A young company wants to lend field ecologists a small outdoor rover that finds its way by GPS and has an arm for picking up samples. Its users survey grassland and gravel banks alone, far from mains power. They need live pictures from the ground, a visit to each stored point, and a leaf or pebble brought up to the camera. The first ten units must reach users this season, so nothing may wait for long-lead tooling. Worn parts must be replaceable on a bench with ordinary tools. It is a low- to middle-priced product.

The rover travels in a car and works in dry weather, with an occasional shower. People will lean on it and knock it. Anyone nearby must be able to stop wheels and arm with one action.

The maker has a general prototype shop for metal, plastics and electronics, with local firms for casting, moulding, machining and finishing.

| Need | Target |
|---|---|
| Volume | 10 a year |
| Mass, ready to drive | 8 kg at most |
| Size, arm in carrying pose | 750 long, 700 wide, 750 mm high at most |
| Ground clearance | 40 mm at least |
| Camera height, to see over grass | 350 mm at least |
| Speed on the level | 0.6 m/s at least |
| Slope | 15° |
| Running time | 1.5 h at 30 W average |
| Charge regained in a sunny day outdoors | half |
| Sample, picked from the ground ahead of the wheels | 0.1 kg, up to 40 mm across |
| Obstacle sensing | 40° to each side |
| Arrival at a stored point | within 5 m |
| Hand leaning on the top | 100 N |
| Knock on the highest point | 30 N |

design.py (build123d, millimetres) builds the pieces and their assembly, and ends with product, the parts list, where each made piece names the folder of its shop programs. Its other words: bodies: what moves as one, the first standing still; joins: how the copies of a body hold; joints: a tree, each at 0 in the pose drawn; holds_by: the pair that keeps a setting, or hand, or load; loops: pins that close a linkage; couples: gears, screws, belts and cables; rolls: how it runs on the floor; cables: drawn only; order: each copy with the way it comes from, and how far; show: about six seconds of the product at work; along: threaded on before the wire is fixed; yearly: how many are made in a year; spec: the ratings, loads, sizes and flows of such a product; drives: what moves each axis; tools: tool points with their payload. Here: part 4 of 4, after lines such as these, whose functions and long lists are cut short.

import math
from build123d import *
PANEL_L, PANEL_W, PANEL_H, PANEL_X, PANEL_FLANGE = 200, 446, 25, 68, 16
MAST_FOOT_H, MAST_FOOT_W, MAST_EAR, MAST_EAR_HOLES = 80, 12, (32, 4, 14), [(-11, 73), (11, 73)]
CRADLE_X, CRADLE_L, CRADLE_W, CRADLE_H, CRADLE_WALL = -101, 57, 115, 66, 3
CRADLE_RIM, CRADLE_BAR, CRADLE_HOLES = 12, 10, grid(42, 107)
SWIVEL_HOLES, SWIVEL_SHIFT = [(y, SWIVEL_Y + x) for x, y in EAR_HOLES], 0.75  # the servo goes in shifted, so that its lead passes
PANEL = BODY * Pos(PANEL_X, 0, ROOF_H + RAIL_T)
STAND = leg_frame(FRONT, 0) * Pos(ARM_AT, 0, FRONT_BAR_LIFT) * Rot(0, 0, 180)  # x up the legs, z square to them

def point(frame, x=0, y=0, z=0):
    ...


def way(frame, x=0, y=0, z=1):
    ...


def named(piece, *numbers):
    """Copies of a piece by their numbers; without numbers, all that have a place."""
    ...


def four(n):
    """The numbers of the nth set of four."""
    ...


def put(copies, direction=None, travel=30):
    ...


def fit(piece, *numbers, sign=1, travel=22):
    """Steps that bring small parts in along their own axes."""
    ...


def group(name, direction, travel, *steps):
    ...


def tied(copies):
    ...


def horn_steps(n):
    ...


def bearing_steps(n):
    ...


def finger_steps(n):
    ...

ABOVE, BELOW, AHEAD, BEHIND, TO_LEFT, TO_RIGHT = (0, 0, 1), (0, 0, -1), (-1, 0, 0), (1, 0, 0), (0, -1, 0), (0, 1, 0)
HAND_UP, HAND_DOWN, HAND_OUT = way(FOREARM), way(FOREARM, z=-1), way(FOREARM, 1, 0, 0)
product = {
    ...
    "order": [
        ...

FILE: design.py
        *group("right side", TO_RIGHT, 60, put("Right wall-1"), *fit("Foot clinch nut", 8, 9, 10), *fit("Roof clinch nut", 2),
               *fit("Wall grommet", 2, sign=-1), *fit("Notch liner", 3, sign=-1),
               put("Mast foot-1", TO_RIGHT), *fit("Mast foot screw"), *fit("Mast foot nut"), put("Mast-1", ABOVE, MAST_FOOT_H + 30),
               *fit("Mast screw, nylon patch")),
        *fit("Wall screw, thread lock"), *fit("Floor screw, thread lock", *range(5, 11)),
        *group("right stand side", way(STAND), 30, put("Right stand side-1"), *fit("Shoulder standoff", sign=-1)),
        *fit("Stand screw, thread lock", 2, 4), put(["Shoulder servo-1", "Shoulder servo output-1"], TO_RIGHT, 20),
        *fit("Shoulder screw, thread lock"), *horn_steps(1),
        *group("rocker", TO_LEFT, 20, put("Rocker-1"), *fit("Rocker standoff", sign=-1, travel=8),
               {"put": ["Swivel servo-1", "Swivel servo output-1"], "path": [[0, -SWIVEL_SHIFT, 0], way(STAND, z=40)]},
               *fit("Ear washer", *four(1)), *fit("Swivel screw"), *fit("Swivel nut", travel=10)),
        {"put": named("Rocker screw, thread lock"), "path": [[0, -8, 0], way(STAND, -50, 0, 0)]},
        put("Left stand side-1", way(STAND), 60), *fit("Stand screw, thread lock", 1, 3), *bearing_steps(1),
        *horn_steps(5), put("U bracket-1", way(STAND)), *fit("Horn screw, thread lock", *four(1)),
        *group("forearm", HAND_OUT, 50, put("Forearm bracket-1"), *fit("Pivot standoff", sign=-1, travel=8),
               put(["Servo-1", "Servo output-1"], HAND_UP, 40), *fit("Ear screw, thread lock"), put("Servo horn-2", TO_LEFT),
               put("Wrist bracket-1", HAND_OUT), *fit("Wrist screw, thread lock")),
        *fit("Spline screw, nylon patch", 2), *fit("Horn screw, thread lock", *four(2)), *bearing_steps(2),
        *group("gripper", HAND_OUT, 30, put("Gripper plate-1"), *fit("Pivot post"), *fit("Post screw, nylon patch"),
               *group("gripper servo", HAND_DOWN, 30, put(["Servo-2", "Servo output-2"]), put(named("Gripper spacer"), HAND_UP)),
               *fit("Gripper servo screw"), *fit("Ear washer", *four(2)), *fit("Gripper servo nut"),
               *horn_steps(3), put("Drive gear arm-1", HAND_UP), *fit("Gear screw, nylon patch"),
               put(["Idler gear arm-1", *named("Gripper link", 1, 2)], HAND_UP), *fit("Post washer"), *fit("Link screw, nylon patch"),
               *finger_steps(1), *finger_steps(2)),
        *fit("Palm screw"), *fit("Palm washer"), *fit("Palm nut"), put("Arm plug-1", TO_LEFT), tied("Plug tie-1"),
        tied(named("Leg tie") + named("Motor tie") + named("Wall tie") + named("Harness tie") + ["Cord grip tie-1", "Battery stop tie-1"]),
        put("GPS adapter-1", ABOVE), put("GPS puck-1", ABOVE),
        tied(named("Lead stop tie")), put("XT30 plug-1", ABOVE, 10),
        *group("roof", ABOVE, 40, put(["Solar panel frame-1", "Solar panel laminate-1", "Solar panel seal-1", "Solar panel junction box-1"]),
               *[{"put": named("Panel nut", *pair), "path": [[inward, 0, 0], [0, 0, -20]]}
                 for pair, inward in (((1, 2), PANEL_FLANGE), ((3, 4), -PANEL_FLANGE))],
               put(named("Panel rail", 1, 2), BELOW), *fit("Panel screw"),
               *group("roof sheet", BELOW, 30, put("Roof-1"), *fit("Wall grommet", 3)), *fit("Rail screw, thread lock")),
        *fit("Roof screw, thread lock"),
        *[{"put": [pack], "path": [[0, 0, CRADLE_RIM - 2], [0, -CRADLE_W, 0]]} for pack in named("Battery pack", 1, 2)],
        put("Battery foam-1", TO_LEFT, CRADLE_W),
        tied(named("Battery strap", 1, 2)), put(["XT60 plug-1", "T plug-1", "Balance plug-1"], BELOW, 10),
    ],
    "show": [
        {"move": {"roll": 300, "sonar pan": -55, "shoulder": -20}, "seconds": 1.4},
        {"move": {"sonar pan": 30, "grip": 60, "shoulder": 35, "swivel": 25, "elbow": -55}, "seconds": 1},
        {"move": {"shoulder": 59, "sonar pan": -14}, "seconds": 0.8},
        {"move": {"grip": 10}, "seconds": 0.6},
        {"move": {"shoulder": -10, "swivel": -70, "elbow": -25}, "seconds": 1.3},
        {"move": {"roll": 0, "shoulder": 0, "swivel": 0, "elbow": 0, "sonar pan": 0}, "seconds": 1.4},
    ],
    "spec": {
        "grams": 6400,
        "volts": 11.1, "watts": 30, "run_hours": 1.5, "use": "vehicle, outdoor",
        "loads": [  # a hand that leans on the panel, a knock on the mast, and the arm's servos at stall
            {"on": "Solar panel frame-1", "newtons": 100, "way": BELOW, "at": tuple(point(PANEL, PANEL_L / 2 - 3, 0, PANEL_H))},
            {"on": "GPS puck-1", "newtons": 30, "way": AHEAD},
            *[{"joint": name, "newton_metres": torque} for name, torque in (("shoulder", 2), ("swivel", 2), ("elbow", 1), ("grip", 1))],
        ],
    },
}
